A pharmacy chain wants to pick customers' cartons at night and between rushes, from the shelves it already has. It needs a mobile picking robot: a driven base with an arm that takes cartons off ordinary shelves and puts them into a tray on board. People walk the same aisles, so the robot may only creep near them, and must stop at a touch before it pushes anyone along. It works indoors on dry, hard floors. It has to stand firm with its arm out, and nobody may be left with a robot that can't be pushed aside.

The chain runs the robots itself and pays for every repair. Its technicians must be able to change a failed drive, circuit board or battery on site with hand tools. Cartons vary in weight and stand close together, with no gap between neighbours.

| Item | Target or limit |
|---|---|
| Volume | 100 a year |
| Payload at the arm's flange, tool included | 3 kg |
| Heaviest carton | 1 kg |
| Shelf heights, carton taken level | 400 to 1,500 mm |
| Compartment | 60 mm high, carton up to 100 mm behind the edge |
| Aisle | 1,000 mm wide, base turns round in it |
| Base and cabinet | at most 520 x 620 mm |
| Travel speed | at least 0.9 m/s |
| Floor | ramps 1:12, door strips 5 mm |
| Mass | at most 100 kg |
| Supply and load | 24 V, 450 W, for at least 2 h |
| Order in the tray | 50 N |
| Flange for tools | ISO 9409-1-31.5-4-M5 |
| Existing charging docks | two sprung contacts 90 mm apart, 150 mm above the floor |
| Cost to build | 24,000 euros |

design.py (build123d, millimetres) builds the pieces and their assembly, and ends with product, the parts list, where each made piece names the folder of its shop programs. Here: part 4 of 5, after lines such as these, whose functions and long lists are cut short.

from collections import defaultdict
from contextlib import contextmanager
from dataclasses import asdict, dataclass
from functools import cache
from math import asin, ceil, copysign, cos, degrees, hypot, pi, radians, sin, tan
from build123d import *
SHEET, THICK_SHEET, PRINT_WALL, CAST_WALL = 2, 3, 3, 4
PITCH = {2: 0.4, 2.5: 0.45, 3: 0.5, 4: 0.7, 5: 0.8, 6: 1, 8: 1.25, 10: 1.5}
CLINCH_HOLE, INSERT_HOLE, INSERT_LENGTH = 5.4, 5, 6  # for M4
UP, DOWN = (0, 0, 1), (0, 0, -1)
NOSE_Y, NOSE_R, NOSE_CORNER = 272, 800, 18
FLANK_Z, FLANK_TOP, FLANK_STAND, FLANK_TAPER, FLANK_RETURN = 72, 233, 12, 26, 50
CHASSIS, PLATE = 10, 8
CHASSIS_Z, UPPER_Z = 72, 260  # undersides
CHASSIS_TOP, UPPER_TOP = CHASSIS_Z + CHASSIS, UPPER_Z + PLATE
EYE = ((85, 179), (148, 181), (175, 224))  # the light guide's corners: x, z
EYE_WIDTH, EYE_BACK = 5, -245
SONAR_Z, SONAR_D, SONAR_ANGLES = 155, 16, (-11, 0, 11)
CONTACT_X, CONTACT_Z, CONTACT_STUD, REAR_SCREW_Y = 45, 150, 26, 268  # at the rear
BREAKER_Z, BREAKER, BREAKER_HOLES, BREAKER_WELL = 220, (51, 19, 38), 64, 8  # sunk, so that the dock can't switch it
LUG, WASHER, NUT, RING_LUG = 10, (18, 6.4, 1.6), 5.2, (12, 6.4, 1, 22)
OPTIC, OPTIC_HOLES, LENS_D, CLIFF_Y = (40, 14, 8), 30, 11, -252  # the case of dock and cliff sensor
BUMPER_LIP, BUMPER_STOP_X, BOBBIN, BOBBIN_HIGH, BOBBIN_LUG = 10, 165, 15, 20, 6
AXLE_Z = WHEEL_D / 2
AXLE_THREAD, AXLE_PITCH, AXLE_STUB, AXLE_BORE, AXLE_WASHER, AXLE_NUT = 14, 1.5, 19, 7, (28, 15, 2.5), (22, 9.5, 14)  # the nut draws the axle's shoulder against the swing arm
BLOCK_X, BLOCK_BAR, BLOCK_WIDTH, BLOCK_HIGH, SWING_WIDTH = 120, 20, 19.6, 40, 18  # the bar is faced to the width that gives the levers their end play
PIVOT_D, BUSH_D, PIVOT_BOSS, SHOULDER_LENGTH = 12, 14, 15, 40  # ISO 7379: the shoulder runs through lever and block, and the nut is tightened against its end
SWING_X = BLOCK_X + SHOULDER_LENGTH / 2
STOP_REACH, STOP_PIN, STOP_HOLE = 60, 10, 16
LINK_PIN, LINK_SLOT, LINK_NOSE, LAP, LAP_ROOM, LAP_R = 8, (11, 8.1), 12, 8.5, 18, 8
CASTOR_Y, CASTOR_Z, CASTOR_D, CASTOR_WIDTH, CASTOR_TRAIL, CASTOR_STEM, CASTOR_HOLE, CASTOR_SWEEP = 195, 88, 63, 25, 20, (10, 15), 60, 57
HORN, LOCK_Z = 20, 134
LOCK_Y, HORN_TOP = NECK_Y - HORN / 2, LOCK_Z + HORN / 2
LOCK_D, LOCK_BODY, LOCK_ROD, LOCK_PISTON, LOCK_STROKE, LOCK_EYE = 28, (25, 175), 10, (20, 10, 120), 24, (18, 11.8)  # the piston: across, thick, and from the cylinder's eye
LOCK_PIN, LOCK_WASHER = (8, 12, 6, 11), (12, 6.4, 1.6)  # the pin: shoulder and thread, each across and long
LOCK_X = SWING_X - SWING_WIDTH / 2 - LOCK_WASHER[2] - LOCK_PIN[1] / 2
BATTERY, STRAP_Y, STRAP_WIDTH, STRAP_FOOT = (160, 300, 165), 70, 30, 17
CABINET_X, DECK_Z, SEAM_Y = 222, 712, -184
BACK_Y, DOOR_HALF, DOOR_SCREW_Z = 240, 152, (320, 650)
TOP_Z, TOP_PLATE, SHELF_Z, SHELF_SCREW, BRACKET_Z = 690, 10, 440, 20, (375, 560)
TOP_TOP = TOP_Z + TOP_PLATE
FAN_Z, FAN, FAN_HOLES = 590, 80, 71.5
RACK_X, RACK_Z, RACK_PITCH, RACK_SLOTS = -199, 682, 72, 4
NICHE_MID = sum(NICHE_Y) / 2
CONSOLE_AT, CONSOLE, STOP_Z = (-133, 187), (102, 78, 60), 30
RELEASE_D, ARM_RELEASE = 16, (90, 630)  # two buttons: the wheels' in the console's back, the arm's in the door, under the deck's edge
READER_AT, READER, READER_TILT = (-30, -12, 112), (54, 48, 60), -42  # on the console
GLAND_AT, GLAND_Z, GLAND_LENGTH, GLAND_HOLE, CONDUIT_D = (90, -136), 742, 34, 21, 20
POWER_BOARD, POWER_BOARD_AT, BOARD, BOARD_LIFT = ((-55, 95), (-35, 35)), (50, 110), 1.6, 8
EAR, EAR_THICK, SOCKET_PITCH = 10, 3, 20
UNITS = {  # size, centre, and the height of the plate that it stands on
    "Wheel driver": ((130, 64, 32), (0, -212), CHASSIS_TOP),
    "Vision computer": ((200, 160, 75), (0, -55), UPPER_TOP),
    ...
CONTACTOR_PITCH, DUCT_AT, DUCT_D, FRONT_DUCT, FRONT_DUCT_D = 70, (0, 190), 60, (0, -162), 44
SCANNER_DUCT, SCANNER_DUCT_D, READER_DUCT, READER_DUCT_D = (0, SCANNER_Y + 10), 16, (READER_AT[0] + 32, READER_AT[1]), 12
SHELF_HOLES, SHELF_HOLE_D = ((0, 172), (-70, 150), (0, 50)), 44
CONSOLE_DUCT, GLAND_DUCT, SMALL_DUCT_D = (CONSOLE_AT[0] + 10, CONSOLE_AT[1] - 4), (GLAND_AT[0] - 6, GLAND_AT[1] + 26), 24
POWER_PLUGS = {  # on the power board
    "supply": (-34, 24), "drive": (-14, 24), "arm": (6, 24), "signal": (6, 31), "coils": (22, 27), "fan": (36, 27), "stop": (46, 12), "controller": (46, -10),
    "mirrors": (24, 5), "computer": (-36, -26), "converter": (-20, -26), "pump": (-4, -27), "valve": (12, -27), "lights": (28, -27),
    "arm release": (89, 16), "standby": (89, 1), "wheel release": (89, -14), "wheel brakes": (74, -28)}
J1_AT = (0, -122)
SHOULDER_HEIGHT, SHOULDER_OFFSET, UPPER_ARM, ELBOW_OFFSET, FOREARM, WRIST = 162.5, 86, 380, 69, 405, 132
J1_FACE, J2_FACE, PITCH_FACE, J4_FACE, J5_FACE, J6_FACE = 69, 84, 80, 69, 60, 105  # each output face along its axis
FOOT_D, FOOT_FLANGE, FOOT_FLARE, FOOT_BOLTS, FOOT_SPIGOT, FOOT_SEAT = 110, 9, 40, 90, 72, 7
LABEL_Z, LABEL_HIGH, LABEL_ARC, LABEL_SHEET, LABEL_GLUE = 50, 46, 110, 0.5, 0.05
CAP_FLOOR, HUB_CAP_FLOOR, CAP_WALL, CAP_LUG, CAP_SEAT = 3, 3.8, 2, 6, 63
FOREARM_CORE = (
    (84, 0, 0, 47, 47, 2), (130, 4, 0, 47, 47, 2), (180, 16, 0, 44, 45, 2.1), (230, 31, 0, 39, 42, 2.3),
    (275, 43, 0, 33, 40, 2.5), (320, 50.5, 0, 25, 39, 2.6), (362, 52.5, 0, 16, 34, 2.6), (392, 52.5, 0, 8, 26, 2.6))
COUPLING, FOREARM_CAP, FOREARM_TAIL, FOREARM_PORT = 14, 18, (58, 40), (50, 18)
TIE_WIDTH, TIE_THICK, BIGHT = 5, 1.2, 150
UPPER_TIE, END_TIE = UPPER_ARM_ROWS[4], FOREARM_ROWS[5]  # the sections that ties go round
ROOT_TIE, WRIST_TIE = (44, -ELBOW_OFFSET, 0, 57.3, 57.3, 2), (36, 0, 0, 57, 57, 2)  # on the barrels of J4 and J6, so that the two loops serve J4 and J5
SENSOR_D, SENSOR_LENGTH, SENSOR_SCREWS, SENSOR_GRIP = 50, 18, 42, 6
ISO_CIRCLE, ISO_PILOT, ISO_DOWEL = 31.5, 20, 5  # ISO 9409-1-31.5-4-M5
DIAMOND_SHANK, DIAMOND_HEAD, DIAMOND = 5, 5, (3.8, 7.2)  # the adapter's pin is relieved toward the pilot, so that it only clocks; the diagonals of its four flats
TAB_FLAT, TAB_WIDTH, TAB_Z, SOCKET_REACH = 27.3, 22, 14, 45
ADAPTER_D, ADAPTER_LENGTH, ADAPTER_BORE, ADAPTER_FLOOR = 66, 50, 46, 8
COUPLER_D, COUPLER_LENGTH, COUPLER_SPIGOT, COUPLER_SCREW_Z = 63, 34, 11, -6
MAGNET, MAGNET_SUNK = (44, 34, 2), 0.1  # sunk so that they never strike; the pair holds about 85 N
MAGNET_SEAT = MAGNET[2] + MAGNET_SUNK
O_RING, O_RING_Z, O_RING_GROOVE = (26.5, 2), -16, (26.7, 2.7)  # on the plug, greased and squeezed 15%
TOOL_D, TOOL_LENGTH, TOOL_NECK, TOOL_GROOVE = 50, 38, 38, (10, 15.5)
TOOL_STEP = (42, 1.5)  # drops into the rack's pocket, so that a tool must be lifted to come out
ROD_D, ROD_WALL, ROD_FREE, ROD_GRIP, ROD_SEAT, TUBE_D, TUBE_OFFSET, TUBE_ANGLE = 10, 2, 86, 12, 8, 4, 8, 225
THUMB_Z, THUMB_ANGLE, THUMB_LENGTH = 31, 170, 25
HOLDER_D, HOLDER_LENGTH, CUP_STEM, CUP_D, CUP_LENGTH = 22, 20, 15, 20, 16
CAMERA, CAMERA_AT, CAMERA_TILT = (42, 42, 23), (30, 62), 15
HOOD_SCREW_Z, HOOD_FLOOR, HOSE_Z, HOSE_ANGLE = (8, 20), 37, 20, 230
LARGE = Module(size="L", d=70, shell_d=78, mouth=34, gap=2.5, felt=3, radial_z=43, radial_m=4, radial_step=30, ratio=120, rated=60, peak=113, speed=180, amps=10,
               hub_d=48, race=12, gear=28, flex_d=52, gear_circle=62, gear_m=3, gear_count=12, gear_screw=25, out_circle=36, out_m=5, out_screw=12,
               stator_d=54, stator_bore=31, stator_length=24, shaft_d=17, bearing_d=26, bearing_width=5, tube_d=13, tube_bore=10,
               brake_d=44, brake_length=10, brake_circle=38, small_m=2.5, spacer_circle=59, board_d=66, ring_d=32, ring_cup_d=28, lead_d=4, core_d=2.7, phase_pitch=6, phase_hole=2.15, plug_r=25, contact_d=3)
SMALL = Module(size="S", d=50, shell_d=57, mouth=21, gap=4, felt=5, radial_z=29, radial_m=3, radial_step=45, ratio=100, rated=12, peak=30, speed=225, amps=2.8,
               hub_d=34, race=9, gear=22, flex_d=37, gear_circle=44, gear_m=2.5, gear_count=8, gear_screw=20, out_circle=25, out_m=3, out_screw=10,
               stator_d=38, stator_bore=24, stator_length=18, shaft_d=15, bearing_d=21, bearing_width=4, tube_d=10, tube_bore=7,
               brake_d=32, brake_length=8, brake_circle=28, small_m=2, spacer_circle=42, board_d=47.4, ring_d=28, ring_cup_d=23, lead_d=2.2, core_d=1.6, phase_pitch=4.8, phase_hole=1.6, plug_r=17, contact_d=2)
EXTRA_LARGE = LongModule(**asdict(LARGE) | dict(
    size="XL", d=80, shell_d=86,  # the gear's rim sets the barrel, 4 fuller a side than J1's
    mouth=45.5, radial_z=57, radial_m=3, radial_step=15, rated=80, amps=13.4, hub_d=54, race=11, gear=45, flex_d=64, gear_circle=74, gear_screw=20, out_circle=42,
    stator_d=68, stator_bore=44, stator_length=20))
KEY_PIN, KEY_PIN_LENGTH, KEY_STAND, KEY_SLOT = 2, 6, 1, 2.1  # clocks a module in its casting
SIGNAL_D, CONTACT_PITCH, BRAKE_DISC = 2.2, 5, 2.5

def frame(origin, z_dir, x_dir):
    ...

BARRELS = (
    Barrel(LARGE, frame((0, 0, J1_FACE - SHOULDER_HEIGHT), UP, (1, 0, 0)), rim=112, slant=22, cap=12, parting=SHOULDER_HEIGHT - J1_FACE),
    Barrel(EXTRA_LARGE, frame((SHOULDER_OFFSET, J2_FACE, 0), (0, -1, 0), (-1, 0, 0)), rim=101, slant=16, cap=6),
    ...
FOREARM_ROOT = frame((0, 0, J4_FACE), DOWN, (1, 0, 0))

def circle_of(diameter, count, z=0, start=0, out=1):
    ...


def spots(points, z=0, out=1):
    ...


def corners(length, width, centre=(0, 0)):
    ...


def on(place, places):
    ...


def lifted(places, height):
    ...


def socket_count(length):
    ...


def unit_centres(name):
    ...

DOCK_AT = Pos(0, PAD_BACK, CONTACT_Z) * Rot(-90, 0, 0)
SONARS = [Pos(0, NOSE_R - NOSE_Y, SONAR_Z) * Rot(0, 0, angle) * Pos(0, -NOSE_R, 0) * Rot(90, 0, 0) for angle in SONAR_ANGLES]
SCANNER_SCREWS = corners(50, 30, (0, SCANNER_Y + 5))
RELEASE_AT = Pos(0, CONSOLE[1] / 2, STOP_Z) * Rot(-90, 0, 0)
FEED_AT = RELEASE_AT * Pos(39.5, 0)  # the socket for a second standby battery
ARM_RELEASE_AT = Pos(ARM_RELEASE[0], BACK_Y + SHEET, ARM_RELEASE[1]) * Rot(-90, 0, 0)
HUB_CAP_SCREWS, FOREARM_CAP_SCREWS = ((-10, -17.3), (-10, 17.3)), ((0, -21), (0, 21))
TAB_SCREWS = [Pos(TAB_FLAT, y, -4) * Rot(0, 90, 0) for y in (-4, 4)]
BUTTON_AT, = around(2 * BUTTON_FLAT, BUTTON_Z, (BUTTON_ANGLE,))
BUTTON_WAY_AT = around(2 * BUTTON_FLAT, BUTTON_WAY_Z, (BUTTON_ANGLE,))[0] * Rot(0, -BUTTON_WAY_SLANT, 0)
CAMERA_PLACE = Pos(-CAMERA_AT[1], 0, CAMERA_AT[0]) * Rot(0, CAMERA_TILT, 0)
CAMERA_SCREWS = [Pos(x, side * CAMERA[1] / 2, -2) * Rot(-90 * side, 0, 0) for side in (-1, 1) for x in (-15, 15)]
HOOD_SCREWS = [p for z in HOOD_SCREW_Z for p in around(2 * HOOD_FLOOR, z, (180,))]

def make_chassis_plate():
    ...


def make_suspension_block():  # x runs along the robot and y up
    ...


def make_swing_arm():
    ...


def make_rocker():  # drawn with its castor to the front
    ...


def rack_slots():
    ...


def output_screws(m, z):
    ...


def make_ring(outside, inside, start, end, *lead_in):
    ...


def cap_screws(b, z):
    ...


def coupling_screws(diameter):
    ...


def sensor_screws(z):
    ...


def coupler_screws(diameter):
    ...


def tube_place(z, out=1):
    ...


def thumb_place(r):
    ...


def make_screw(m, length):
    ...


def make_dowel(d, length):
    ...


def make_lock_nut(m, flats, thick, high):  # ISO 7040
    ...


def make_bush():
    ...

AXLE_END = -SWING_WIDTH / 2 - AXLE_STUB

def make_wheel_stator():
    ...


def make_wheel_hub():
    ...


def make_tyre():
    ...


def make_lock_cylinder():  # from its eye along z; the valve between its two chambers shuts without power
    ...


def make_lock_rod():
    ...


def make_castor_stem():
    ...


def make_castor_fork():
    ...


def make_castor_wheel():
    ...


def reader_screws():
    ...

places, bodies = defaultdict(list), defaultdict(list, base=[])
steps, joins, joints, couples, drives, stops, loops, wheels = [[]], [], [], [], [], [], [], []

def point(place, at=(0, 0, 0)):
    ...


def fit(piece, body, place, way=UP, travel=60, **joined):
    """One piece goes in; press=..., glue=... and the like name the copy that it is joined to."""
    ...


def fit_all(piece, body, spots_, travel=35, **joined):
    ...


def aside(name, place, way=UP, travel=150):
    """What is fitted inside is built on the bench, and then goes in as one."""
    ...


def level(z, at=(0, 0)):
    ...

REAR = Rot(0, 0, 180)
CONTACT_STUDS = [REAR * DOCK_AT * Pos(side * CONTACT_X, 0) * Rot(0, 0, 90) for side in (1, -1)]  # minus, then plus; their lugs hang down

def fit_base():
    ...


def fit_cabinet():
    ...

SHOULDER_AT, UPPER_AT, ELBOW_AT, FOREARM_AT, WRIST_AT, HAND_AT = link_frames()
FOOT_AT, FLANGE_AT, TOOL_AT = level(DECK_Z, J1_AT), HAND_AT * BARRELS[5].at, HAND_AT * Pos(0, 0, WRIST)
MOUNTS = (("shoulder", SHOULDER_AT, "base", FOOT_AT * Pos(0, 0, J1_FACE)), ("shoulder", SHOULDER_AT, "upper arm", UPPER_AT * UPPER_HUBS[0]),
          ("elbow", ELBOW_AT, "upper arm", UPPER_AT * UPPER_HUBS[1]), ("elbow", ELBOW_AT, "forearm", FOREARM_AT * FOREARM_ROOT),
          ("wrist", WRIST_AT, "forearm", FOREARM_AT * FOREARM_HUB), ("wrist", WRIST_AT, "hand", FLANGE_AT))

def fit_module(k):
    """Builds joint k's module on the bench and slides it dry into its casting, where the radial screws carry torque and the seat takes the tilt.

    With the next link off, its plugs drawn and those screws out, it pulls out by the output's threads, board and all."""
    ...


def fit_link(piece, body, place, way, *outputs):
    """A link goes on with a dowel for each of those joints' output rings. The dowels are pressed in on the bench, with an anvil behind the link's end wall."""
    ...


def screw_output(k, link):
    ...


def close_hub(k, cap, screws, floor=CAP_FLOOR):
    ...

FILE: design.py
def close_barrel(k, cap):
    b, (case, link, *_) = BARRELS[k], MOUNTS[k]
    fit(cap, case, link * b.rim_at)
    fit_all("Screw M2.5x8", case, on(link * b.rim_at, cap_screws(b, CAP_FLOOR)))


def fit_arm():
    """The bus is threaded link by link and plugged in at the open barrels; all caps go on last."""
    with aside("shoulder", Pos()):
        fit("Shoulder", "shoulder", SHOULDER_AT)
        fit_module(0)
        fit_module(1)
        foot = fit_link("Foot", "base", FOOT_AT, DOWN, 0)
        screw_output(0, foot)
        fit("Rating plate", "base", FOOT_AT * Pos(0, 0, LABEL_Z) * Rot(0, 0, -84 - LABEL_ARC / 2), (cos(radians(LABEL_ARC / 2)), sin(radians(LABEL_ARC / 2)), 0), glue=foot)
    fit_all("Screw M5x16", "base", on(FOOT_AT, circle_of(FOOT_BOLTS, 4, FOOT_SEAT, 45)), 50)
    upper = fit_link("Upper arm", "upper arm", UPPER_AT, (0, 1, 0), 1, 2)
    screw_output(1, upper)
    with aside("elbow", ELBOW_AT, (0, -1, 0)):
        elbow = fit("Elbow", "elbow", ELBOW_AT)
        fit_module(2)
        fit_module(3)
    screw_output(2, upper)
    coupling = fit_link("Forearm coupling", "forearm", FOREARM_AT * FOREARM_ROOT, DOWN, 3)
    screw_output(3, coupling)
    forearm = fit_link("Forearm", "forearm", FOREARM_AT, UP, 4)
    fit_all("Sunk screw M3x8", "forearm", on(FOREARM_AT * FOREARM_ROOT, coupling_screws(SMALL.shell_d - 0.6)), 14)
    with aside("wrist", WRIST_AT, (-1, 0, 0)):
        wrist = fit("Wrist", "wrist", WRIST_AT)
        fit_module(5)  # with its leads plugged in on the bench and fed ahead of it, out of J5's rear
        fit_module(4)
    screw_output(4, forearm)
    for k, cap in enumerate(("Shoulder cap", "Barrel cap XL", "Barrel cap", "Wrist cap", "Wrist cap")):
        close_barrel(k, cap)
    for k in (1, 2):
        close_hub(k, "Hub cap", HUB_CAP_SCREWS, HUB_CAP_FLOOR)
    close_hub(4, "Forearm cap", FOREARM_CAP_SCREWS)
    part = fit_link("Wrist flange", "hand", FLANGE_AT, DOWN, 5)
    screw_output(5, part)
    fit("Teach button", "hand", FLANGE_AT * BUTTON_AT, glue=part)
    tab = FLANGE_AT * frame((TAB_FLAT, 0, 0), (1, 0, 0), UP)
    fit("Socket tab", "hand", tab)
    fit_all("Button screw M3x6", "hand", on(FLANGE_AT, lifted(TAB_SCREWS, SHEET)))
    fit("Tool socket", "hand", SOCKET_AT)
    fit("Tool lead plug", "hand", SOCKET_AT)
    fit("Socket nut", "hand", SOCKET_AT * Rot(180, 0, 0) * Pos(0, 0, SHEET), travel=10)
    fit("Force sensor", "hand", TOOL_AT)
    fit_all("Screw M3x12", "hand", on(FLANGE_AT, sensor_screws(J6_FACE - WRIST + SENSOR_LENGTH - SENSOR_GRIP)))
    fit("Upper arm tie", "upper arm", UPPER_AT * Pos(0, 0, UPPER_TIE[0]), None, tie=upper)
    fit("Root tie", "elbow", ELBOW_AT * Pos(0, 0, ROOT_TIE[0]), None, tie=elbow)
    fit("End tie", "forearm", FOREARM_AT * Pos(0, 0, END_TIE[0]), None, tie=forearm)
    fit("Wrist tie", "wrist", WRIST_AT * Pos(0, 0, WRIST_TIE[0]), None, tie=wrist)


SOCKET_AT = FLANGE_AT * Pos(SOCKET_REACH, 0, TAB_Z - SHEET) * Rot(180, 0, 0)
COUPLER_AT = TOOL_AT * Pos(0, 0, ADAPTER_LENGTH)
CUP_Z = TOOL_LENGTH + ROD_FREE + HOLDER_LENGTH


def fit_tool(name, body, at, way, cup):
    """A suction tool; its place is the face that meets the coupler."""
    with aside(name, at, way, 80):
        stock = fit("Tool body", body, at)
        magnet = fit("Ring magnet", body, at * Pos(0, 0, MAGNET_SUNK), DOWN, glue=stock)
        fit("Tool plug", body, at, DOWN, press=stock)
        fit("O-ring", body, at * Pos(0, 0, O_RING_Z), DOWN)
        rod = fit("Tool rod", body, at * Pos(0, 0, TOOL_LENGTH - ROD_GRIP))
        fit_all("Thumb screw", body, on(at, thumb_place(ROD_D / 2 + THUMB_LENGTH)))
        tube = fit("Tool tube", body, at * tube_place(TOOL_LENGTH - ROD_SEAT)[0], glue=stock)
        holder = fit("Cup holder", body, at * Pos(0, 0, CUP_Z - HOLDER_LENGTH), glue=rod)
        joins.append([holder, tube, "glue"])
        fit(cup, body, at * Pos(0, 0, CUP_Z), press=holder)
    return stock, magnet


def fit_hand(rack):
    with aside("adapter", TOOL_AT):
        adapter = fit("Tool adapter", "hand", TOOL_AT)
        fit_all("Diamond pin", "hand", on(TOOL_AT, circle_of(ISO_CIRCLE, 1, DIAMOND_SHANK, out=-1)), press=adapter)
    fit_all("Screw M5x16", "hand", on(TOOL_AT, circle_of(ISO_CIRCLE, 4, ADAPTER_FLOOR, 45)), 70)
    fit("Camera hood", "hand", TOOL_AT, (-1, 0, 0))
    fit_all("Button screw M4x10", "hand", on(TOOL_AT, HOOD_SCREWS))
    fit("Camera", "hand", TOOL_AT * CAMERA_PLACE, (-1, 0, 0))
    fit_all("Button screw M3x6", "hand", on(TOOL_AT * CAMERA_PLACE, lifted(CAMERA_SCREWS, PRINT_WALL)))
    with aside("coupler", COUPLER_AT):
        coupler = fit("Tool coupler", "hand", COUPLER_AT)
        fit("Hose fitting", "hand", COUPLER_AT * Rot(180, 0, 0) * Pos(0, 0, 2))
        holding = fit("Ring magnet", "hand", COUPLER_AT * Pos(0, 0, COUPLER_LENGTH - MAGNET_SEAT), glue=coupler)
    fit_all("Sunk screw M4x16", "hand", on(COUPLER_AT, coupler_screws(ADAPTER_D - 0.8)))
    _, magnet = fit_tool("working tool", "hand", COUPLER_AT * Pos(0, 0, COUPLER_LENGTH), UP, "Suction cup")
    joins.append([magnet, holding, "magnet"])
    for k, (y, cup) in enumerate(zip(rack_slots()[1:], ("Suction cup", "Wide suction cup", "Wide suction cup")), 1):
        at = Pos(RACK_X, NICHE_MID + y, RACK_Z + TOOL_GROOVE[0]) * Rot(180, 0, 0) * Rot(0, 0, -90)
        stock, _ = fit_tool(f"spare tool {k}", "base", at, [[0, 0, TOOL_STEP[1] + 0.5], [-80, 0, 0]], cup)
        joins.append([stock, rack, "rests"])


fit_base()
tool_rack = fit_cabinet()
fit_arm()
fit_hand(tool_rack)

# ---------------------------------------------------------------- cables


def via(body, place, *points):
    return [(body, (place * Pos(p)).position) for p in points]


def stations(through):
    return [[body, [round(v, 2) for v in at], [round(v, 4) for v in way.normalized()]] for body, at, way in through]


def dressed(d, finish, route):
    """A lead that runs straight from corner to corner, and round each corner on four diameters where there is room."""
    legs = [after - before for (_, before), (_, after) in zip(route, route[1:])]
    turns = [0, *[radians(a.get_angle(b)) for a, b in zip(legs, legs[1:])], 0]
    shares = [tan(turn / 2) for turn in turns]
    through = [(*route[0], legs[0])]
    for k, (body, corner) in enumerate(route[1:-1], 1):
        coming, going = legs[k - 1].normalized(), legs[k].normalized()
        if turns[k] < 0.01:
            through.append((body, corner, coming))
            continue
        radius = min(4 * d, legs[k - 1].length / (shares[k - 1] + shares[k]), legs[k].length / (shares[k] + shares[k + 1]))
        inward, arcs = (going - coming * going.dot(coming)).normalized(), int(turns[k] / radians(46)) + 1
        for a in (turns[k] * i / arcs for i in range(arcs + 1)):
            through.append((body, corner + coming * radius * (sin(a) - shares[k]) + inward * radius * (1 - cos(a)), coming * cos(a) + inward * sin(a)))
    through.append((*route[-1], legs[-1]))
    return {"d": d, "finish": finish, "through": stations([b for a, b in zip([None, *through], through) if not a or (b[1] - a[1]).length > 0.2])}


def hanging(d, finish, route):
    """A conduit that sweeps through its points."""
    at = [p for _, p in route]
    legs = [(b - a) / (b - a).length ** 2 for a, b in zip(at, at[1:])]  # a short leg, as through an eye, sets the heading
    return {"d": d, "finish": finish, "through": stations([(*stop, a + b) for stop, a, b in zip(route, [legs[0], *legs], [*legs, legs[-1]])])}


def base(*points):
    return via("base", Pos(), *points)


def port(name, k, run=18, copy=0):
    """Out of a unit's k-th socket, toward the rear."""
    ((length, width, height), _, z), (x, y) = UNITS[name], unit_centres(name)[copy]
    x += SOCKET_PITCH * (k - (socket_count(length) - 1) / 2)
    return base((x, y + width / 2 + 3, z + height / 2), (x, y + width / 2 + 3 + run, z + height / 2))


def rising(route, z):
    end = route[-1][1]
    return route + base((end.X, end.Y, z))


def stud(contactor, side, z):
    x, y = unit_centres("Contactor")[contactor]
    return rising(base((x + 10 * side, y, UPPER_TOP + UNITS["Contactor"][0][2])), z)


def plug(name, z, pin=0):
    x, y = POWER_PLUGS[name]
    return rising(base((POWER_BOARD_AT[0] + x + pin, POWER_BOARD_AT[1] + y, SHELF_Z + THICK_SHEET + BOARD_LIFT + BOARD)), z)


def drop(x, y, *levels):
    return base(*[(x, y, z) for z in levels])

def battery_pole(x, up, y):
    """Out of the battery's socket, so far above its middle."""
    z = CHASSIS_TOP + BATTERY[2] - 50 + up
    return base((x, BATTERY[1] / 2 + 10, z), (x, y, z))


def front_duct(x, y, top, low):
    """Down before the shelf and the battery, in a lane of the front duct."""
    return drop(FRONT_DUCT[0] + x, FRONT_DUCT[1] + y, top, low)


def rear_duct(x, y, top, low):
    """Down through the shelf's rear hole, and on in a lane of the rear duct."""
    return drop(SHELF_HOLES[0][0] + x, SHELF_HOLES[0][1] + y, top, 400) + drop(DUCT_AT[0] + x, DUCT_AT[1] + y, 340, low)


def to_wheel_driver(k, top, x, y=0):
    return front_duct(x, y, top, 200) + rising(port("Wheel driver", k), 130)[::-1]


def breaker_bight(x, z, side, lane):
    """From the breaker to the rear duct, with slack to lay the rear fascia aside."""
    return base((x, BREAKER_Y, z), (x, 203, z), (side * 150, 203, z - 20), (side * 150, 203, z - 75), (side * 62, 196, z - 75), (side * 62, 196, 238), (*lane, 238))


def bus_plug(m, side, z=0):
    """A driver board's two bus plugs: one for the leads through the hollow shaft, one for the neighbouring board."""
    return m.plug_r * cos(radians(m.plug_angle)), side * m.plug_r * sin(radians(m.plug_angle)), m.board + BOARD + z


def bus_pin(m, side, core, z=0):
    """Where one of the bus's three leads ends: minus and plus each on a bullet contact, the signal lead in the plug beside them."""
    x, y, z = bus_plug(m, side, z)
    return (x - SIGNAL_PLUG, y, z) if core == 1 else (x, y + CONTACT_PITCH / 2 * (core - 1), z)


def bus(m, route):
    """The bus as three loose leads, which twist easily: minus, signal and plus."""
    return [dressed(d, finish, route(core)) for core, (d, finish) in enumerate(((m.core_d, DARK), (SIGNAL_D, BLUE), (m.core_d, RED)))]


def lane(k, core, z):
    """A lead's place in joint k's cable tube."""
    r = BARRELS[k].module.tube_bore / 4 - 0.2
    return -r * cos(radians(120 * (core - 1))), r * sin(radians(120 * (core - 1))), z


def through_shaft(k, core):
    """From joint k's board through its cable tube to the output face."""
    b, (case, link, output, out) = BARRELS[k], MOUNTS[k]
    m = b.module
    return via(case, link * b.module_at, bus_pin(m, -1, core), bus_pin(m, -1, core, m.bus_rise + (1 if core == 1 else 6)), lane(k, core, m.board + BOARD + m.bus_rise), lane(k, core, m.board - 4)) + \
        via(output, out, lane(k, core, m.race))


def board_to_board(k, core, *between):
    """From one board of a casting to the other: the rise at each plug, and the corners between."""
    (body, link, *_), first, second = MOUNTS[k], BARRELS[k], BARRELS[k + 1]
    return via(body, link * first.module_at, bus_pin(first.module, 1, core), bus_pin(first.module, 1, core, between[0])) + via(body, link, *between[1:-1]) + \
        via(body, link * second.module_at, bus_pin(second.module, 1, core, between[-1]), bus_pin(second.module, 1, core))


def through_upper_arm(core):
    x = 3 * (core - 1)
    root, end = (((x / 2, face + 14, 0), (x, face + 9, 50), (x, 75, 120)) for face in (J2_FACE, PITCH_FACE))
    return through_shaft(1, core) + via("upper arm", UPPER_AT, *root, *[(x, y, UPPER_ARM - z) for x, y, z in reversed(end)]) + through_shaft(2, core)[::-1]


def through_forearm(core):
    y, port_z = 2.2 * (core - 1), FOREARM - FOREARM_PORT[0]
    return through_shaft(3, core) + via("forearm", FOREARM_AT, (0, y / 2, 110), *[(x, y, z) for z, x, *_ in FOREARM_CORE[3:6]], (52, y, port_z - 12),
                                        (J5_FACE + 14, y, port_z + 12), (J5_FACE + 14, y / 2, FOREARM)) + through_shaft(4, core)[::-1]


def module_leads(k):
    b, (case, link, *_) = BARRELS[k], MOUNTS[k]
    m, at = b.module, link * b.module_at
    return [dressed(m.lead_d - 0.2, RED, via(case, at, (0, m.lead_r, m.stator_end), (0, m.lead_r, m.board))),
            dressed(1.6, DARK, via(case, at, (0, -m.brake_lead_r, m.plate_end + m.brake_length), (0, -m.brake_lead_r, m.board)))]


def wheel_lead(side, k):
    """Out of the hollow axle, and forward in a loose bow that follows the swing arm."""
    x = side * (BATTERY[0] / 2 + 10)
    return via(f"{'left' if side < 0 else 'right'} swing", Pos(), (side * (SWING_X + 11), 0, AXLE_Z), (side * (SWING_X + AXLE_END - 3), 0, AXLE_Z)) + \
        base((x, 0, AXLE_Z + 6), (x, -50, AXLE_Z + 25), (x, -BATTERY[1] / 2 - 9, CHASSIS_TOP + 16)) + port("Wheel driver", k)[::-1]


def lock_lead(side, k):
    """From the strut's solenoid to the brake output of its wheel."""
    x, y, z = side * LOCK_X, LOCK_BODY[0] + 15 - LOCK_Y, LOCK_Z + LOCK_D / 2
    return via(f"{'left' if side < 0 else 'right'} lock", Pos(), (x, y, z), (x, y, z + 18)) + base((x, -168, z + 18)) + rising(port("Wheel driver", k, 9), z - 8)[::-1]


def door_bight(x, z):
    """Hangs behind the door, with slack to stand it aside."""
    return base((x, 150, z), (x, 150, 490), (x, 190, 490), (x, 190, z))


RED, DARK, PALE, BLUE = "red rubber", "black rubber", "#d5dade plastic", "blue rubber"
BREAKER_Y, SIGNAL_PLUG = NOSE_Y + 1 - BREAKER_WELL - BREAKER[2], 6
PUMP_BARBS = [(UNITS["Vacuum pump"][1][0] - UNITS["Vacuum pump"][0][0] / 2 + x, UNITS["Vacuum pump"][1][1], UPPER_TOP + 78) for x in (12, 30)]
CONSOLE_PLACE = level(DECK_Z, CONSOLE_AT)
READER_PLACE = CONSOLE_PLACE * Pos(READER_AT) * Rot(0, READER_TILT, 0)
CONDUIT_END = (-4, 40, WRIST_TIE[0])
CONDUIT = (  # the loop before each eye is the slack of the joints that it crosses
    drop(*GLAND_AT, GLAND_Z + 8, GLAND_Z + GLAND_LENGTH - 4) + base((92, -135, 790), (108, -112, 826), (123, -60, 838), (142, 10, 822)) +  # J1 and J2: behind the upper arm
    via("upper arm", UPPER_AT, (-234, 198, 126), (-263, 217, 172), (-251, 213, 222), (-208, 190, 246), (-166, 163, 227), (-130, 138, 196), (-90, 112, 182), (-54, 86, 202),
        (-42, 74, UPPER_TIE[0] - 8), (-42, 74, UPPER_TIE[0] + 8), (-72, 95, 307), (-72, 140, 335), (-33, 167, 355), (33, 142, 356)) +  # J3
    via("elbow", ELBOW_AT, (-20, 69, 49), (40 - ELBOW_OFFSET, 8, ROOT_TIE[0]), (40 - ELBOW_OFFSET, -8, ROOT_TIE[0])) +
    via("forearm", FOREARM_AT, (24, -51, 60), (-35, -85, 102), (-77, -83, 150), (-95, -54, 205), (-66, -25, 255), (-16, -16, 295), (20, -31, 316),  # J4
        (END_TIE[1], -35, END_TIE[0]), (85, -34, 321), (128, -27, 323), (160, 19, 304), (137, 66, 285), (92, 78, 281)) +  # J5
    via("wrist", WRIST_AT, (46, 57, 38), (10, 40, WRIST_TIE[0]), CONDUIT_END))

WRAP_TIES = (25, 26, 27)  # the conduit's points that carry a tie
CAMERA_LEAD_D, CAMERA_RISE = 3, via("hand", TOOL_AT, (-38, 8, -45), (-68, 0, -20))
conduit = hanging(CONDUIT_D, PALE, CONDUIT)


def fit_lead_ties():
    for body, at, way in (conduit["through"][k] for k in WRAP_TIES):
        fit("Wrap tie", body, Plane(at, z_dir=way).location, None)
    (body, low), (_, high) = CAMERA_RISE
    fit("Lead tie", body, Plane(low + (high - low) * 0.75, z_dir=high - low).location, None)


fit_lead_ties()


def into_gland(dx, dy):
    return base((GLAND_DUCT[0] + dx, GLAND_DUCT[1] + dy, 640), (GLAND_DUCT[0] + dx, GLAND_DUCT[1] + dy - 2, TOP_Z + 8), (GLAND_AT[0] + dx, GLAND_AT[1] + dy, TOP_TOP + 24),
                (GLAND_AT[0] + dx, GLAND_AT[1] + dy, GLAND_Z + 8))


def into_console(dx, dy, z):
    return drop(CONSOLE_DUCT[0] + dx, CONSOLE_DUCT[1] + dy, 640, DECK_Z + z)


def wrist_bight(dy, dz, sag):
    """Out of the conduit's end into a bight behind the wrist, which J6 winds up by as much as a turn either way"""
    x, y, z = CONDUIT_END
    return via("wrist", WRIST_AT, (x, y + dy, z + dz), (x - 18, y + dy, z + dz), (sag, y + BIGHT, z + dz + 20), (sag, y + BIGHT, z + dz + 62))


# Rails. 24 V: the battery, 25.6 V, 50 A through the breaker; the charging contacts feed its own fused port, and a diode keeps them dead.
#   Drive bus, 24 V 50 A peak: breaker, both contactors in series, then the wheel driver (2 x 15 A) and, over the power board's 20 A fuse, the arm.
#     The power board charges it through a resistor before the contactors close.
#   Brakes, 24 V 3 A: breaker, a fuse and two relays in series on the power board. It feeds the wheel driver's brake outputs (1 A) and the hold line, for the joints' brakes
#     and logic (1.2 A). It has no tie to the drive bus, so no turning motor can keep a brake open.
#   Spare, 24 V 3 A: the standby battery, charged from the logic rail. It feeds only the two release buttons, so they work with the battery flat or the breaker off.
#     A second one, plugged into the console, feeds the wheels' button; its minus returns in that button's lead.
#     A diode in the socket's lead and one on the power board keep either battery from draining into the other.
#   Logic, 24 V 8 A: breaker, power board; fused plugs for computer, controller, converter, pump, valve, fan, light strips and contactor coils.
#   12 V 5 A: the converter, for network switch, scanner, the sonars (one bus at each end), dock and cliff sensors and code reader. 5 V: the computer's USB, for the camera.
# Wheel motors with their encoders and brakes: the wheel driver, by one lead through each hollow axle. Each lock's solenoid hangs on its wheel's brake output.
#   The arm reaches out only while wheels and locks are shut.
# J1 to J6: each motor and brake has a lead to its joint's driver board, which carries both encoders' read heads and gives the motor's peak, 19 A or 7 A.
#   One bus runs from the power board through the hollow shafts of J1 to J5: two loose FEP cores, 2.5 mm2 up to J4's board and 0.75 mm2 behind its 10 A fuse,
#   and three twisted cores for CAN and hold, 0.25 and then 0.14 mm2. Holding and starting draw little from it; the controller keeps the sum of torque x speed under 18 A.
#   The CAN pair ends in 120 ohms at the power board and at J6, the only board whose solder jumper is closed.
#   Each lead is finished and tested before it is threaded. The signal plug goes first, 9 across its corners for the 10 mm tubes and 6.4 for the 7 mm ones; then each core
#   with its own sleeved bullet contact, 4.6 or 3.6 across. Plus is a socket and minus a pin, so they can't be swapped. The plug at the power board passes no tube.
# Each of the stop button's two break contacts lies in the coils of one contactor and one brake relay: either cuts wheels and arm and closes all brakes, with no firmware between.
#   The controller reads both channels, the drive bus, the brake rail and the contactors' mirror contacts, and won't restart unless they agree.
#   Scanner and sonars slow the base to 0.1 m/s near an obstacle. From there the bump switch stops it in 6.2 of the bumper's last 7.5 mm, down a 1:12 ramp at a friction of 0.6.
#   With the drives dead, the button in the console opens only the wheels' brakes and the locks; the one in the door only lets the joints' brakes slip in pulses.
# Every lead to the rear fascia and to the door hangs in a bight, so that either can be stood aside while it is connected.
# The conduit carries the vacuum hose, the camera's lead and the tool lead, whose eight cores serve force sensor and teach button.
#   The valve's pressure switch has a lead to the controller.
cables = [
    dressed(6, RED, battery_pole(-30, 4, 180) + drop(-175, 180, 201, 138) + drop(-18, 205, 138, BREAKER_Z - 4) + base((-18, BREAKER_Y, BREAKER_Z - 4))),
    dressed(6, RED, breaker_bight(12, BREAKER_Z - 4, 1, (14, 206)) + drop(14, 206, 400) + stud(0, 1, 400)[::-1]),
    dressed(6, RED, stud(0, -1, 350) + stud(1, -1, 350)[::-1]),
    dressed(6, RED, stud(1, 1, 385) + base((140, 120, 385), (140, -90, 385)) + to_wheel_driver(3, 385, 14)),
    dressed(6, DARK, battery_pole(-14, -4, 182) + base((-14, 182, 365), (-130, 30, 365), (-130, -90, 365)) + to_wheel_driver(1, 365, -14)),
    *[dressed(4, core, via("base", at, (RING_LUG[3], 0, WASHER[2] + NUT + 2.5), (RING_LUG[3] + 18, 0, WASHER[2] + NUT + 2.5)) + base((side * CONTACT_X, 222, 110)) +
              drop(side * 170, 222, 125, 191) + base((side * 36, 222, 191)) + battery_pole(side * 36, -6, 185)[::-1]) for at, side, core in zip(CONTACT_STUDS, (-1, 1), (DARK, RED))],
    dressed(5, RED, breaker_bight(-4, BREAKER_Z + 5, -1, (-12, 208)) + drop(-12, 208, 350) + drop(6, 186, 410, 490) + plug("supply", 490, 3.6)[::-1]),
    dressed(5, DARK, battery_pole(10, 0, 182) + base((10, 182, 500)) + plug("supply", 500, -3.6)[::-1]),
    dressed(5, RED, stud(1, 1.6, 415) + drop(16, 176, 415, 480) + plug("drive", 480)[::-1]),
    *[dressed(3, DARK, plug(name, 488 + 6 * k, 5 * k - 2.5) + drop(14 - 4 * k - 6 * socket, 165 - 4 * k, 488 + 6 * k, 425 - 55 * k) + rising(port("Contactor", socket, 16, k), 425 - 55 * k)[::-1])
      for k in (0, 1) for socket, name in enumerate(("coils", "mirrors"))],
    dressed(5, DARK, wheel_lead(-1, 0)),
    dressed(5, DARK, wheel_lead(1, 4)),
    dressed(3, DARK, lock_lead(-1, 0)),
    dressed(3, DARK, lock_lead(1, 4)),
    dressed(4, BLUE, rising(port("Motion controller", 2), 505) + to_wheel_driver(2, 505, -3, 4)),
    dressed(4, DARK, plug("wheel brakes", 550) + base((30, -60, 550)) + to_wheel_driver(2, 550, 4, 4)),
    dressed(4, DARK, plug("standby", 538) + drop(-8, 162, 538, 340) + rising(port("Standby battery", 0), 315)[::-1]),
    dressed(5, DARK, plug("computer", 485) + drop(-8, 62, 485, 380) + rising(port("Vision computer", 0, 24), 380)[::-1]),
    dressed(5, DARK, plug("controller", 530) + rising(port("Motion controller", 4, 24), 530)[::-1]),
    dressed(4, DARK, plug("converter", 495) + rising(port("Converter", 0), 495)[::-1]),
    dressed(3, DARK, plug("valve", 506) + rising(port("Vacuum valve", 1, 14), 506)[::-1]),
    dressed(3, DARK, plug("pump", 512) + drop(-62, 142, 512, 380) + drop(-30, 100, 340, UPPER_TOP + 24) + base((-51, 100, UPPER_TOP + 24))),
    dressed(3, DARK, plug("fan", FAN_Z + 30) + door_bight(60, FAN_Z + 30) + base((60, BACK_Y - 12, FAN_Z + 30), (FAN / 2, BACK_Y - 12, FAN_Z + 30))),
    dressed(4, DARK, plug("stop", 600) + into_console(5, 0, STOP_Z) + via("base", CONSOLE_PLACE, (42 - CONSOLE[0] / 2, 0, STOP_Z))),
    dressed(3, DARK, plug("arm release", ARM_RELEASE[1]) + door_bight(*ARM_RELEASE) + via("base", ARM_RELEASE_AT, (0, 0, -22))),
    dressed(3, DARK, plug("wheel release", 610) + into_console(-2, 5, 12) + via("base", CONSOLE_PLACE * RELEASE_AT, (0, 0, -33), (0, 0, -22))),
    dressed(2.5, DARK, via("base", CONSOLE_PLACE * FEED_AT, (0, 0, -14), (0, 0, -29)) + via("base", CONSOLE_PLACE * RELEASE_AT, (3, -3.5, -33), (3, -3.5, -22))),
    *[dressed(1.5, core, plug("lights", 520 + 2 * dy, 2 * dy) + front_duct(side * 12, dy - 12, 520 + 2 * dy, 184 + dy) +
              base((side * (107 + 6 * dy), -176, EYE[0][1] + 1), (side * (107 + 6 * dy), EYE_BACK + 2, EYE[0][1] + 1))) for side in (-1, 1) for core, dy in ((RED, -1), (DARK, 1))],
    dressed(3, DARK, rising(port("Converter", 2), 500) + rising(port("Network switch", 3, 15), 500)[::-1]),
    dressed(4, DARK, rising(port("Converter", 1), 540) + rising(port("Motion controller", 3), 540)[::-1]),
    dressed(4, BLUE, rising(port("Network switch", 0), 515) + rising(port("Motion controller", 1), 515)[::-1]),
    dressed(4, BLUE, rising(port("Network switch", 1), 522) + drop(10, 42, 522, 390) + rising(port("Vision computer", 4), 390)[::-1]),
    dressed(4, BLUE, rising(port("Vision computer", 1), 365) + drop(SCANNER_DUCT[0] - 2, SCANNER_DUCT[1], 365, UPPER_Z)),
    dressed(3, DARK, rising(port("Converter", 2, 12), 510) + drop(4, 52, 510, 374) + drop(SCANNER_DUCT[0] + 2.5, SCANNER_DUCT[1], 374, UPPER_Z)),
    dressed(3, DARK, rising(base((UNITS["Vacuum valve"][1][0] - 15, UNITS["Vacuum valve"][1][1], SHELF_Z + THICK_SHEET + 40)), 510) + rising(port("Motion controller", 0, 26), 510)[::-1]),
    *[dressed(3, DARK, via("base", corner, (0, 0, -14), (0, 0, -28)) + via("base", SONARS[1], (4 * side, 0, -28), (4 * side, 0, -14))) for side, corner in ((-1, SONARS[0]), (1, SONARS[2]))],
    *[dressed(3, DARK, rising(port("Motion controller", 0, 10 + 3 * k), 496 + 3 * k) + front_duct(4 * k - 4, -14, 496 + 3 * k, end[0][2]) + base(*end)) for k, end in enumerate((
        [(0, CLIFF_Y, 130), (0, CLIFF_Y, CHASSIS_TOP + OPTIC[2])], [(0, -200, SONAR_Z), (0, 14 - NOSE_Y, SONAR_Z)], [(30, 8 - NOSE_Y, CHASSIS_TOP + 35), (30, 8 - NOSE_Y, CHASSIS_TOP)]))],
    *[dressed(3, DARK, rising(port("Motion controller", 1, 10 + 3 * k), 496 + 3 * k) + rear_duct(4 * k - 8, 14, 496 + 3 * k, 96 + 4 * k) + drop(*bight, 96 + 4 * k, top) +
              rising(via("base", REAR * at, (0, 0, back), (0, 0, corner)), top)[::-1]) for k, (at, back, corner, bight, top) in enumerate((
        (SONARS[2], -14, -46, (-100, 212), 240), (DOCK_AT, OPTIC[2], 27, (-75, 238), 185), (SONARS[0], -14, -46, (100, 212), 240)))],
    *[dressed(3, DARK, via("base", READER_PLACE, (x, -8, -READER[2] / 2 - 10), (x, -8, -READER[2] / 2 - 17)) + via("base", CONSOLE_PLACE, (READER_DUCT[0] + x / 5, READER_DUCT[1], CONSOLE[2] + 6),
              (READER_DUCT[0] + x / 5, READER_DUCT[1], 40)) + drop(CONSOLE_DUCT[0] - 3 + x / 5, CONSOLE_DUCT[1] - 5, DECK_Z + 5, 620) + end[::-1])
      for x, end in ((-10, rising(port("Network switch", 2), 560)), (10, rising(port("Converter", 1, 12), 560)))],
    dressed(6, PALE, rising(base(PUMP_BARBS[0]), 400) + drop(-78, 148, 400, 463) + port("Vacuum valve", 0, 30)[::-1]),
    dressed(4, DARK, rising(base((*UNITS["Vacuum valve"][1], SHELF_Z + THICK_SHEET + 40)), 570) + into_gland(-2.5, 0)),
    dressed(3, DARK, rising(port("Vision computer", 3), 400) + drop(-6, 38, 420, 570) + into_gland(2.5, -2)),
    dressed(4, DARK, rising(port("Motion controller", 3, 26), 575) + drop(GLAND_DUCT[0] - 3, GLAND_DUCT[1] + 6, 620, 750) + base((84, -116, 790), (102, -113, 822))),  # joins the conduit above the gland
    *bus(LARGE, lambda core: plug("signal" if core == 1 else "arm", 580, 2.5 * (1 - core)) + drop(J1_AT[0] + 3 * (1 - core), J1_AT[1], 620, DECK_Z) + through_shaft(0, core)[::-1]),
    *bus(LARGE, lambda core: board_to_board(0, core, 17, (44, -5 + 2 * (core - 1), 3 * (core - 1) - 3), 15)),
    *bus(LARGE, through_upper_arm),
    *bus(LARGE, lambda core: board_to_board(2, core, 15, (-38, -7 + 2 * (core - 1), 3 * (core - 1) - 6), 13)),
    *bus(SMALL, through_forearm),
    *bus(SMALL, lambda core: board_to_board(4, core, 12, (-14, -12 + core, -2), (-10, 0, -16 + core), (-10, 14 - core, -2), 22)),  # long enough to plug in outside J5's rear
    *[lead for k in range(6) for lead in module_leads(k)],
    conduit,
    dressed(CAMERA_LEAD_D, DARK, wrist_bight(3, 3, 6) + via("hand", TOOL_AT, (-30, 30, -72)) + CAMERA_RISE + via("hand", TOOL_AT * CAMERA_PLACE, (-34, 0, -24), (-34, 0, 0), (-CAMERA[0] / 2, 0, 0))),
    dressed(TUBE_D, DARK, wrist_bight(-3, 3, 0) + via("hand", TOOL_AT, (-32, 26, -62), (-36, -8, -45)) +
            via("hand", TOOL_AT * Rot(0, 0, HOSE_ANGLE), (47, 0, -10), (47, 0, HOSE_Z), (0, 0, HOSE_Z), (0, 0, ADAPTER_LENGTH - 6))),
    dressed(4, DARK, wrist_bight(0, -4, 12) + via("hand", TOOL_AT, (-24, 34, -56), (-36, -10, -58), (-14, -35, -58), (22, -31, -60)) + via("hand", SOCKET_AT, (0, 0, -24), (0, 0, -8))),
    dressed(4, DARK, via("hand", SOCKET_AT, (0, 0, 36)) + via("hand", TOOL_AT, (SOCKET_REACH, 0, HOSE_Z), (20, 0, HOSE_Z), (1.5, 0, HOSE_Z - 2), (1.5, 0, -4))),
    dressed(1.2, DARK, via("hand", FLANGE_AT * BUTTON_WAY_AT, (0, 0, 0), (0, 0, -13)) + via("hand", FLANGE_AT, (2, 0, -SMALL.wall - 1)) + via("hand", TOOL_AT, (2, 0, -4))),
]

# ---------------------------------------------------------------- what each piece is

ALU, ALU_SHEET, CAST_ALU, STEEL = "aluminium 6061-T6", "aluminium 5052-H32", "aluminium A356", "mild steel S235"
WHITE, BLACK, GREY, SILVER, ANODISED = "#eeefec paint", "#121218 paint", "#85858c paint", "#a9b0b0 paint", "black anodised"


def made(material, finish, *names):
    return {name: {"folder": name.lower().replace(" ", "_"), "material": material, "finish": finish} for name in names}


def bought(what, grams, finish, *names, **more):
    return {name: {"bought": what, "grams": grams, "finish": finish, **more} for name in names}


def threads(holes_, m, depth, male=False, pitch=None):
    return [{"male": male, "d": m, "pitch": pitch or PITCH[m], "from": point(p), "to": point(p, (0, 0, -depth))} for p in holes_]


def module_pieces(m, motor, gear, brake, bearing, grams):
    size = lambda piece: f"{piece} {m.size}"
    spacer = m.board - m.plate_end
    parts = {
        **made(ALU, "aluminium", size("Motor housing"), size("Bearing plate")),
        **made("steel C45", "steel", size("Rotor shaft"), size("Cable tube")),
        **made("FR4", "green plastic", size("Driver board")),
        **bought(motor, grams[0], "copper", size("Stator")),
        **bought(motor, grams[1], "blackened steel", size("Rotor")),
        **bought(gear, grams[2], "steel", size("Output bearing outer")),
        **bought(gear, grams[3], "steel", size("Output bearing inner"), threads=threads(output_screws(m, 0), m.out_m, m.out_screw - m.wall + 1.5)),
        **bought(gear, grams[4], WHITE if m is EXTRA_LARGE else "steel", size("Circular spline")),
        **bought(gear, grams[5], "steel", size("Flexspline")),
        **bought(gear, grams[6], "steel", size("Wave generator")),
        **bought(brake, grams[7], "blackened steel", size("Brake")),
        **bought(brake, grams[8], "steel", size("Brake disc")),
        **bought(f"magnetic encoder ring {m.ring_d}, 16 radial poles, anisotropic bonded NdFeB on a steel hub, bore {m.motor_ring_bore}", 8, "dark grey plastic", size("Motor encoder ring")),
        **bought(f"magnetic encoder ring {m.output_ring_d}, 2 poles across, N42 on an aluminium hub, bore {m.output_ring_bore}", 3, "dark grey plastic", size("Output encoder ring")),
        **bought(f"rotary shaft seal {m.tube_d} x {m.seal_d} x {m.seal_width}, single lip", 1, "black rubber", size("Shaft seal"), material="rubber NBR"),
        **made("felt", "#101010 plastic" if m is SMALL else "#d4d6d4 plastic", size("Seam seal")),
        **bought(f"hex spacer M{m.small_m} x {spacer:g}, male and female, stud {m.spacer_stud} long", m.small_m - 1, "brass", size("Board spacer"),
                 threads=threads([Pos()], m.small_m, m.spacer_stud, True) + threads([Pos(0, 0, spacer)], m.small_m, 6)),
        size("Ball bearing outer"): bearing,
        size("Ball bearing inner"): bearing,
    }
    return {name: part for name, part in parts.items() if name not in map(size, m.shared)}


SCREW_STANDARDS = {"Screw": "ISO4762", "Sunk screw": "ISO10642", "Button screw": "ISO7380"}
HUB_MOTOR, CASTOR = "hub servo motor 170 mm, 24 V 150 W, with encoder and spring-applied brake of 8 W", "swivel castor 63 mm, 75 kg, stem M10 x 15"
LOCK = "hydraulic locking strut, stroke 24, without gas force, holding 1000 N both ways, released by a solenoid valve 24 V 4 W"
LARGE_BRAKE, LARGE_BRAKE_GRAMS, LARGE_BEARING = "spring-applied brake 44 mm with counter plate, 24 V 5 W, 0.8 N m", (85, 12), {"bought": "BEARING 6803"}
SCANNER, READER_UNIT = "laser scanner, 25 m, 12 V 3 W", "code reader, 12 V 5 W"
pieces = {
    **made(STEEL, BLACK, "Chassis plate", "Upper plate", "Counterweight"),
    **made(STEEL, "zinc steel", "Conduit bracket"),
    **made(ALU, "aluminium", "Base post", "Suspension block", "Swing arm", "Rocker", "Top plate", "Arm plate", "Sill", "Forearm coupling", "Wrist flange"),
    **made("aluminium 6063-T6", "aluminium", "Cabinet post"),
    **made(ALU, ANODISED, "Tool adapter", "Tool coupler", "Tool body", "Tool rod", "Cup holder"),
    **made(ALU, WHITE, "Foot"),
    **made(ALU_SHEET, "aluminium", "Battery strap", "Battery stop", "Shelf", "Socket tab", "Rating plate"),
    **made(ALU_SHEET, WHITE, "Left cover", "Right cover", "Door", "Niche", "Deck", "Bin"),
    **made(ALU_SHEET, BLACK, "Side skirt"),
    **made(ALU_SHEET, ANODISED, "Tool rack"),
    **made(ALU_SHEET, SILVER, "Flank panel", "Deck frame"),
    **made(CAST_ALU, WHITE, "Shoulder", "Upper arm", "Elbow", "Forearm", "Wrist"),
    **made("ABS", "#eeefec plastic", "Front cover"),
    **made("PA12", BLACK, "Fascia", "Bumper", "Rear fascia", "Grille", "Console", "Camera hood"),
    **made("PA12", GREY, "Shoulder cap", "Barrel cap", "Wrist cap", "Hub cap", "Forearm cap"),
    **made("PA12", "white plastic", "Cover bracket"),
    **made("resin", "#5a48e8 plastic", "Left light guide", "Right light guide"),
    **made("acrylic", "#e4e2e8 plastic", "Upper name plate", "Lower name plate"),
    **made("brass C360", "brass", "Tool plug"),
    **made("brass C360", "nickel", "Charging contact"),
    **made("FR4", "green plastic", "Power board"),
    **module_pieces(LARGE, "frameless motor 54 x 24, 16 poles, 24 V 240 W, 0.63 N m", "strain wave reducer size 20, 120:1, with crossed roller bearing and lip seal",
                    LARGE_BRAKE, LARGE_BEARING, (140, 40, 135, 140, 200, 25, 75, *LARGE_BRAKE_GRAMS)),
    **module_pieces(SMALL, "frameless motor 38 x 18, 16 poles, 24 V 65 W, 0.17 N m", "strain wave reducer size 14, 100:1, with crossed roller bearing and lip seal",
                    "spring-applied brake 32 mm with counter plate, 24 V 3 W, 0.2 N m", {"bought": "sealed ball bearing 6702, 15 x 21 x 4", "grams": 2, "finish": "steel"},
                    (60, 18, 46, 50, 82, 11, 26, 32, 5)),
    **module_pieces(EXTRA_LARGE, "frameless motor 68 x 20, 16 poles, 24 V 300 W, 0.9 N m",
                    "strain wave reducer size 25, 120:1, long cup, high-torque type rated 87 N m, with crossed roller bearing and lip seal",
                    LARGE_BRAKE, LARGE_BEARING, (185, 85, 295, 170, 185, 70, 165, *LARGE_BRAKE_GRAMS)),
    **made("PA12", GREY, "Barrel cap XL"),
    **bought(HUB_MOTOR, 1750, "steel", "Wheel stator", threads=threads(spots([(0, 0)], AXLE_END, -1), AXLE_THREAD, AXLE_STUB + 1, True, AXLE_PITCH)),
    **bought(HUB_MOTOR, 1100, "aluminium", "Wheel hub"),
    **bought(HUB_MOTOR, 450, "black rubber", "Tyre"),
    **bought("lock nut DIN 985 M14 x 1.5", 26, "zinc steel", "Axle nut", threads=threads([Rot(180, 0, 0)], AXLE_THREAD, AXLE_NUT[2], False, AXLE_PITCH)),
    **bought(LOCK, 380, "black paint", "Lock cylinder"),
    **bought(LOCK, 110, "chrome", "Lock rod"),
    **bought("shoulder screw ISO 7379 8 x 12, M6", 12, "blackened steel", "Lock screw", threads=threads([Pos(0, 0, -LOCK_PIN[1])], *LOCK_PIN[2:], True)),
    **bought(CASTOR, 75, "zinc steel", "Castor stem", threads=threads([Rot(180, 0, 0)], *CASTOR_STEM, True)),
    **bought(CASTOR, 100, "zinc steel", "Castor fork"),
    **bought(CASTOR, 85, "dark grey plastic", "Castor wheel"),
    **bought("rubber bobbin 15 x 20, M4 male and female", 6, "black rubber", "Bobbin", material="rubber NR", threads=threads([Pos()], 4, CHASSIS, True) + threads([Pos(0, 0, BOBBIN_HIGH)], 4, 5)),
    **bought("self-adhesive safety edge 10 x 16 x 300, 24 V 1 A, switching after 1.5 mm, 8 mm of overtravel", 30, "black rubber", "Bump switch", material="rubber EPDM"),
    **bought("flanged plain bush 12 x 14 x 9", 4, "bronze", "Pivot bush"),
    **bought("shoulder screw ISO 7379 12 x 40, M10", 60, "blackened steel", "Pivot screw", threads=threads([Pos(0, 0, -SHOULDER_LENGTH)], 10, 16, True)),
    **bought("LiFePO4 battery 25.6 V 40 Ah with protection board, thermistor and a fused, diode-blocked charging port", 10500, "#27406b plastic", "Battery"),
    **bought("two-channel servo driver, 24 V 15 A a channel, fused, CAN, with a separate supply and a release input for its brake outputs", 420, "black paint", "Wheel driver"),
    **bought("NiMH standby battery 24 V 0.8 Ah with charger, thermistor and 3 A fuse", 340, "dark grey plastic", "Standby battery"),
    **bought("vision computer, 24 V 90 W, with fan", 2600, "dark grey paint", "Vision computer"),
    **bought("motion controller for base and arm, 24 V 15 W, two CAN ports", 650, "dark grey paint", "Motion controller"),
    **bought("network switch with radio, 12 V 4 W", 220, "dark grey paint", "Network switch"),
    **bought("DC converter 24 V to 12 V, 60 W", 230, "aluminium", "Converter"),
    **bought("DC contactor 100 A, coil 24 V 2 W, with mirror contact", 240, "black plastic", "Contactor"),
    **bought("diaphragm vacuum pump, 24 V 12 W, -80 kPa, with a membrane filter on its intake", 520, "dark grey plastic", "Vacuum pump"),
    **bought("3/2 vacuum valve with filter and pressure switch, 24 V 2 W", 130, "light grey plastic", "Vacuum valve"),
    **bought("fan 80 x 25, 24 V 2 W, with threaded corners", 85, "black plastic", "Fan", threads=threads(spots(corners(FAN_HOLES, FAN_HOLES), 0, -1), 4, 25)),
    **bought("rocker circuit breaker, 32 V 50 A, with a flange for two screws", 60, "black plastic", "Breaker"),
    **bought(SCANNER, 170, "black plastic", "Scanner", threads=threads(spots(SCANNER_SCREWS), 4, 10)),
    **bought(SCANNER, 80, "#4a5058 plastic", "Scanner head"),
    **bought("ultrasonic sensor 16 mm, 12 V", 8, "#2a2a32 plastic", "Sonar"),
    **bought("infrared docking receiver with its own filter lens, 12 V", 8, "black plastic", "Dock sensor"),
    **bought("time-of-flight range sensor, 12 V", 8, "black plastic", "Cliff sensor"),
    **bought("blue LED strip, 24 V 0.5 W", 2, "white plastic", "Light strip"),

    **bought("emergency stop button 22 mm, two break contacts, 24 V 2 A", 45, "#b0202a plastic", "Stop button", threads=threads([Pos()], 22, 12, True, 1)),
    **bought("panel nut M22 x 1", 4, "black plastic", "Stop button nut", threads=threads([Pos(0, 0, 5)], 22, 5, False, 1)),
    **bought("flush push button 16 mm, momentary, 24 V 5 A", 12, "black plastic", "Release button", threads=threads([Pos()], RELEASE_D, 10, True, 1)),
    **bought("coaxial panel socket 5.5 x 2.1, thread M8 x 1, 24 V 3 A", 3, "black plastic", "Feed socket", threads=threads([Pos()], 8, 8, True, 1)),
    **bought("panel nut M16 x 1", 2, "black plastic", "Release button nut", threads=threads([Pos(0, 0, 3)], RELEASE_D, 3, False, 1)),
    **bought("ring lug M6 for 4 mm2", 2, "copper", "Ring lug"),
    **bought(READER_UNIT, 230, "#16338f paint", "Code reader", threads=threads(reader_screws(), 4, 8)),
    **bought(READER_UNIT, 15, "black plastic", "Reader window"),
    **bought("conduit gland M20 for 20 mm conduit", 14, "black plastic", "Gland", threads=threads([Pos()], 20, 12, True, 1.5)),
    **bought("gland nut M20 x 1.5", 3, "black plastic", "Gland nut", threads=threads([Pos(0, 0, 5)], 20, 5, False, 1.5)),
    **bought("cable tie 5 x 300", 2, "#e6e8ea plastic", "Upper arm tie", "Root tie", "End tie", "Wrist tie", material="PA6", flexible=True),
    **bought("cable tie 2.5 x 100", 0.2, "#e6e8ea plastic", "Wrap tie", "Lead tie", material="PA6"),
    **bought("clip-on edge trim for 2 mm sheet", 3, "black rubber", "Edge trim", material="rubber EPDM"),
    **bought("blind grommet 12 mm", 1, "black rubber", "Blind grommet", material="rubber EPDM"),
    **bought("knurled thumb screw M4 x 25", 11, "blackened steel", "Thumb screw", threads=threads([Pos()], 4, THUMB_LENGTH, True)),
    **bought("hollow six-axis force sensor 50 x 18, 24 V 1 W, flange ISO 9409-1-31.5-4-M5", 110, "aluminium", "Force sensor", threads=threads(circle_of(ISO_CIRCLE, 4, 0, 45), 5, 10)),
    **bought("self-adhesive membrane key 12 mm with green LED, 1.7 high, on a three-core lead", 1, "#4fe0b0 plastic", "Teach button"),
    **bought("M8 panel socket, 8 poles", 9, "nickel", "Tool socket", threads=threads([Pos()], 8, 8, True, 1) + threads([Pos(0, 0, 19)], 8, 6, True, 1)),
    **bought("M8 cable plug, 8 poles", 4, "black plastic", "Tool lead plug", threads=threads([Pos(0, 0, 19)], 8, 5, False, 1)),
    **bought("panel nut M8 x 1", 1, "nickel", "Socket nut", threads=threads([Pos(0, 0, 3)], 8, 3, False, 1)),
    **bought("depth camera 42 x 42 x 23, USB 5 V 2 W", 60, "#1c1c22 paint", "Camera", threads=threads(CAMERA_SCREWS, 3, 5)),
    **bought(f"diamond locating pin {ISO_DOWEL} x {DIAMOND_SHANK + DIAMOND_HEAD}, hardened, with a press-fit shank", 1.5, "steel", "Diamond pin"),
    **bought("push-in fitting M5 for 4 mm tube", 4, "nickel", "Hose fitting", threads=threads([Pos()], 5, 4, True)),
    **bought("ring magnet 44 x 34 x 2, N35", 9, "nickel", "Ring magnet"),
    **bought("nylon tube 4 x 2.5", 1, "white plastic", "Tool tube", material="PA6"),
    **bought("bellows suction cup 20 mm with push-in stem", 2, "black rubber", "Suction cup", material="rubber NBR"),
    **bought("bellows suction cup 40 mm with push-in stem", 7, "black rubber", "Wide suction cup", material="rubber NBR"),
    **bought("self-adhesive foam strip 150 x 25 x 5 with a slip film", 3, "black rubber", "Foam strip", material="foam"),
    **{f"Cable bush {hole}": {"bought": f"push-in cable bush for a {hole} mm hole", "grams": hole // 12, "finish": "black rubber", "material": "rubber EPDM"}
       for hole in (SMALL.way_d, LARGE.way_d, READER_DUCT_D, SCANNER_DUCT_D, SMALL_DUCT_D, SHELF_HOLE_D, DUCT_D)},
    **bought("slot nut M5 for slot 8, with spring ball", 7, "zinc steel", "Slot nut", threads=threads([Pos(0, 0, -0.4)], 5, 6.6)),
    **bought("hex spacer M3 x 8, male and female", 2, "brass", "Board spacer M3", threads=threads([Pos()], 3, 5, True) + threads([Pos(0, 0, BOARD_LIFT)], 3, 6)),
    **{name: {"bought": f"hex spacer M4 x {length}, male and female", "grams": 4, "finish": "nickel", "threads": threads([Pos()], 4, 8, True) + threads([Pos(0, 0, length)], 4, 8)}
       for name, length in (("Deck spacer", DECK_Z - SHEET - TOP_TOP), ("Flank spacer", FLANK_STAND))},
    **bought("wide washer ISO 7093 M6", 3, "zinc steel", "Wide washer"),
    "O-ring": {"bought": f"ORING {O_RING[0]}x{O_RING[1]}"},
    "Stop pin": {"bought": f"ISO2338 {STOP_PIN}x35"},
    "Link pin": {"bought": f"ISO2338 {LINK_PIN}x{SWING_WIDTH}"},
    "Key pin": {"bought": f"ISO2338 {KEY_PIN}x{KEY_PIN_LENGTH}"},
    "Dowel 5x12": {"bought": "ISO2338 5x12"},
    "Dowel 3x8": {"bought": "ISO2338 3x8"},
    "Washer M6": {"bought": "ISO7089 M6"},
    "Axle washer": {"bought": f"ISO7089 M{AXLE_THREAD}"},
    "Washer M10": {"bought": "ISO7089 M10"},
    "Lock nut M10": {"bought": "ISO7040 M10"},
    "Lock nut M6": {"bought": "ISO7040 M6"},
    "Nut M6": {"bought": "ISO4032 M6", "finish": "brass"},
    "Clinch nut M4": {"bought": "CLINCH M4"},
    "Insert M4": {"bought": f"INSERT M4x{INSERT_LENGTH}"},
    **{name: {"bought": f"{SCREW_STANDARDS[kind]} {size}"} for name in places for kind, _, size in [name.rpartition(" ")] if kind in SCREW_STANDARDS},
}
for screw_name, head_finish in (("Button screw M3x6", "steel"), ("Sunk screw M4x16", "steel"), ("Sunk screw M3x8", WHITE), ("Sunk screw M4x10", WHITE)):
    pieces[screw_name]["finish"] = head_finish


def arm(*angles):
    return {f"J{k}": angle for k, angle in enumerate(angles, 1)}


def copies(piece, shape):
    return [place * shape for place in places[piece]]


if __name__ == "__main__":
    assembly = Compound(children=[
        *copies("Chassis plate", make_chassis_plate()),  # Chassis plate
        *copies("Castor stem", make_castor_stem()),  # Castor stem
        *copies("Castor fork", make_castor_fork()),  # Castor fork
        *copies("Castor wheel", make_castor_wheel()),  # Castor wheel
        *copies("Screw M5x10", make_screw(5, 10)),  # Screw M5x10
        *copies("Suspension block", make_suspension_block()),  # Suspension block
        *copies("Stop pin", make_dowel(STOP_PIN, 35)),  # Stop pin
        *copies("Swing arm", make_swing_arm()),  # Swing arm
        *copies("Rocker", make_rocker()),  # Rocker
        *copies("Link pin", make_dowel(LINK_PIN, SWING_WIDTH)),  # Link pin
        *copies("Pivot bush", make_bush()),  # Pivot bush
        *copies("Wheel stator", make_wheel_stator()),  # Wheel stator
        *copies("Wheel hub", make_wheel_hub()),  # Wheel hub
        *copies("Tyre", make_tyre()),  # Tyre
        *copies("Axle washer", make_ring(*AXLE_WASHER[:2], 0, AXLE_WASHER[2])),  # Axle washer
        *copies("Axle nut", make_lock_nut(AXLE_THREAD, *AXLE_NUT)),  # Axle nut
        *copies("Washer M6", make_ring(*LOCK_WASHER[:2], 0, LOCK_WASHER[2])),  # Washer M6
        *copies("Lock cylinder", make_lock_cylinder()),  # Lock cylinder
        *copies("Lock rod", make_lock_rod()),  # Lock rod
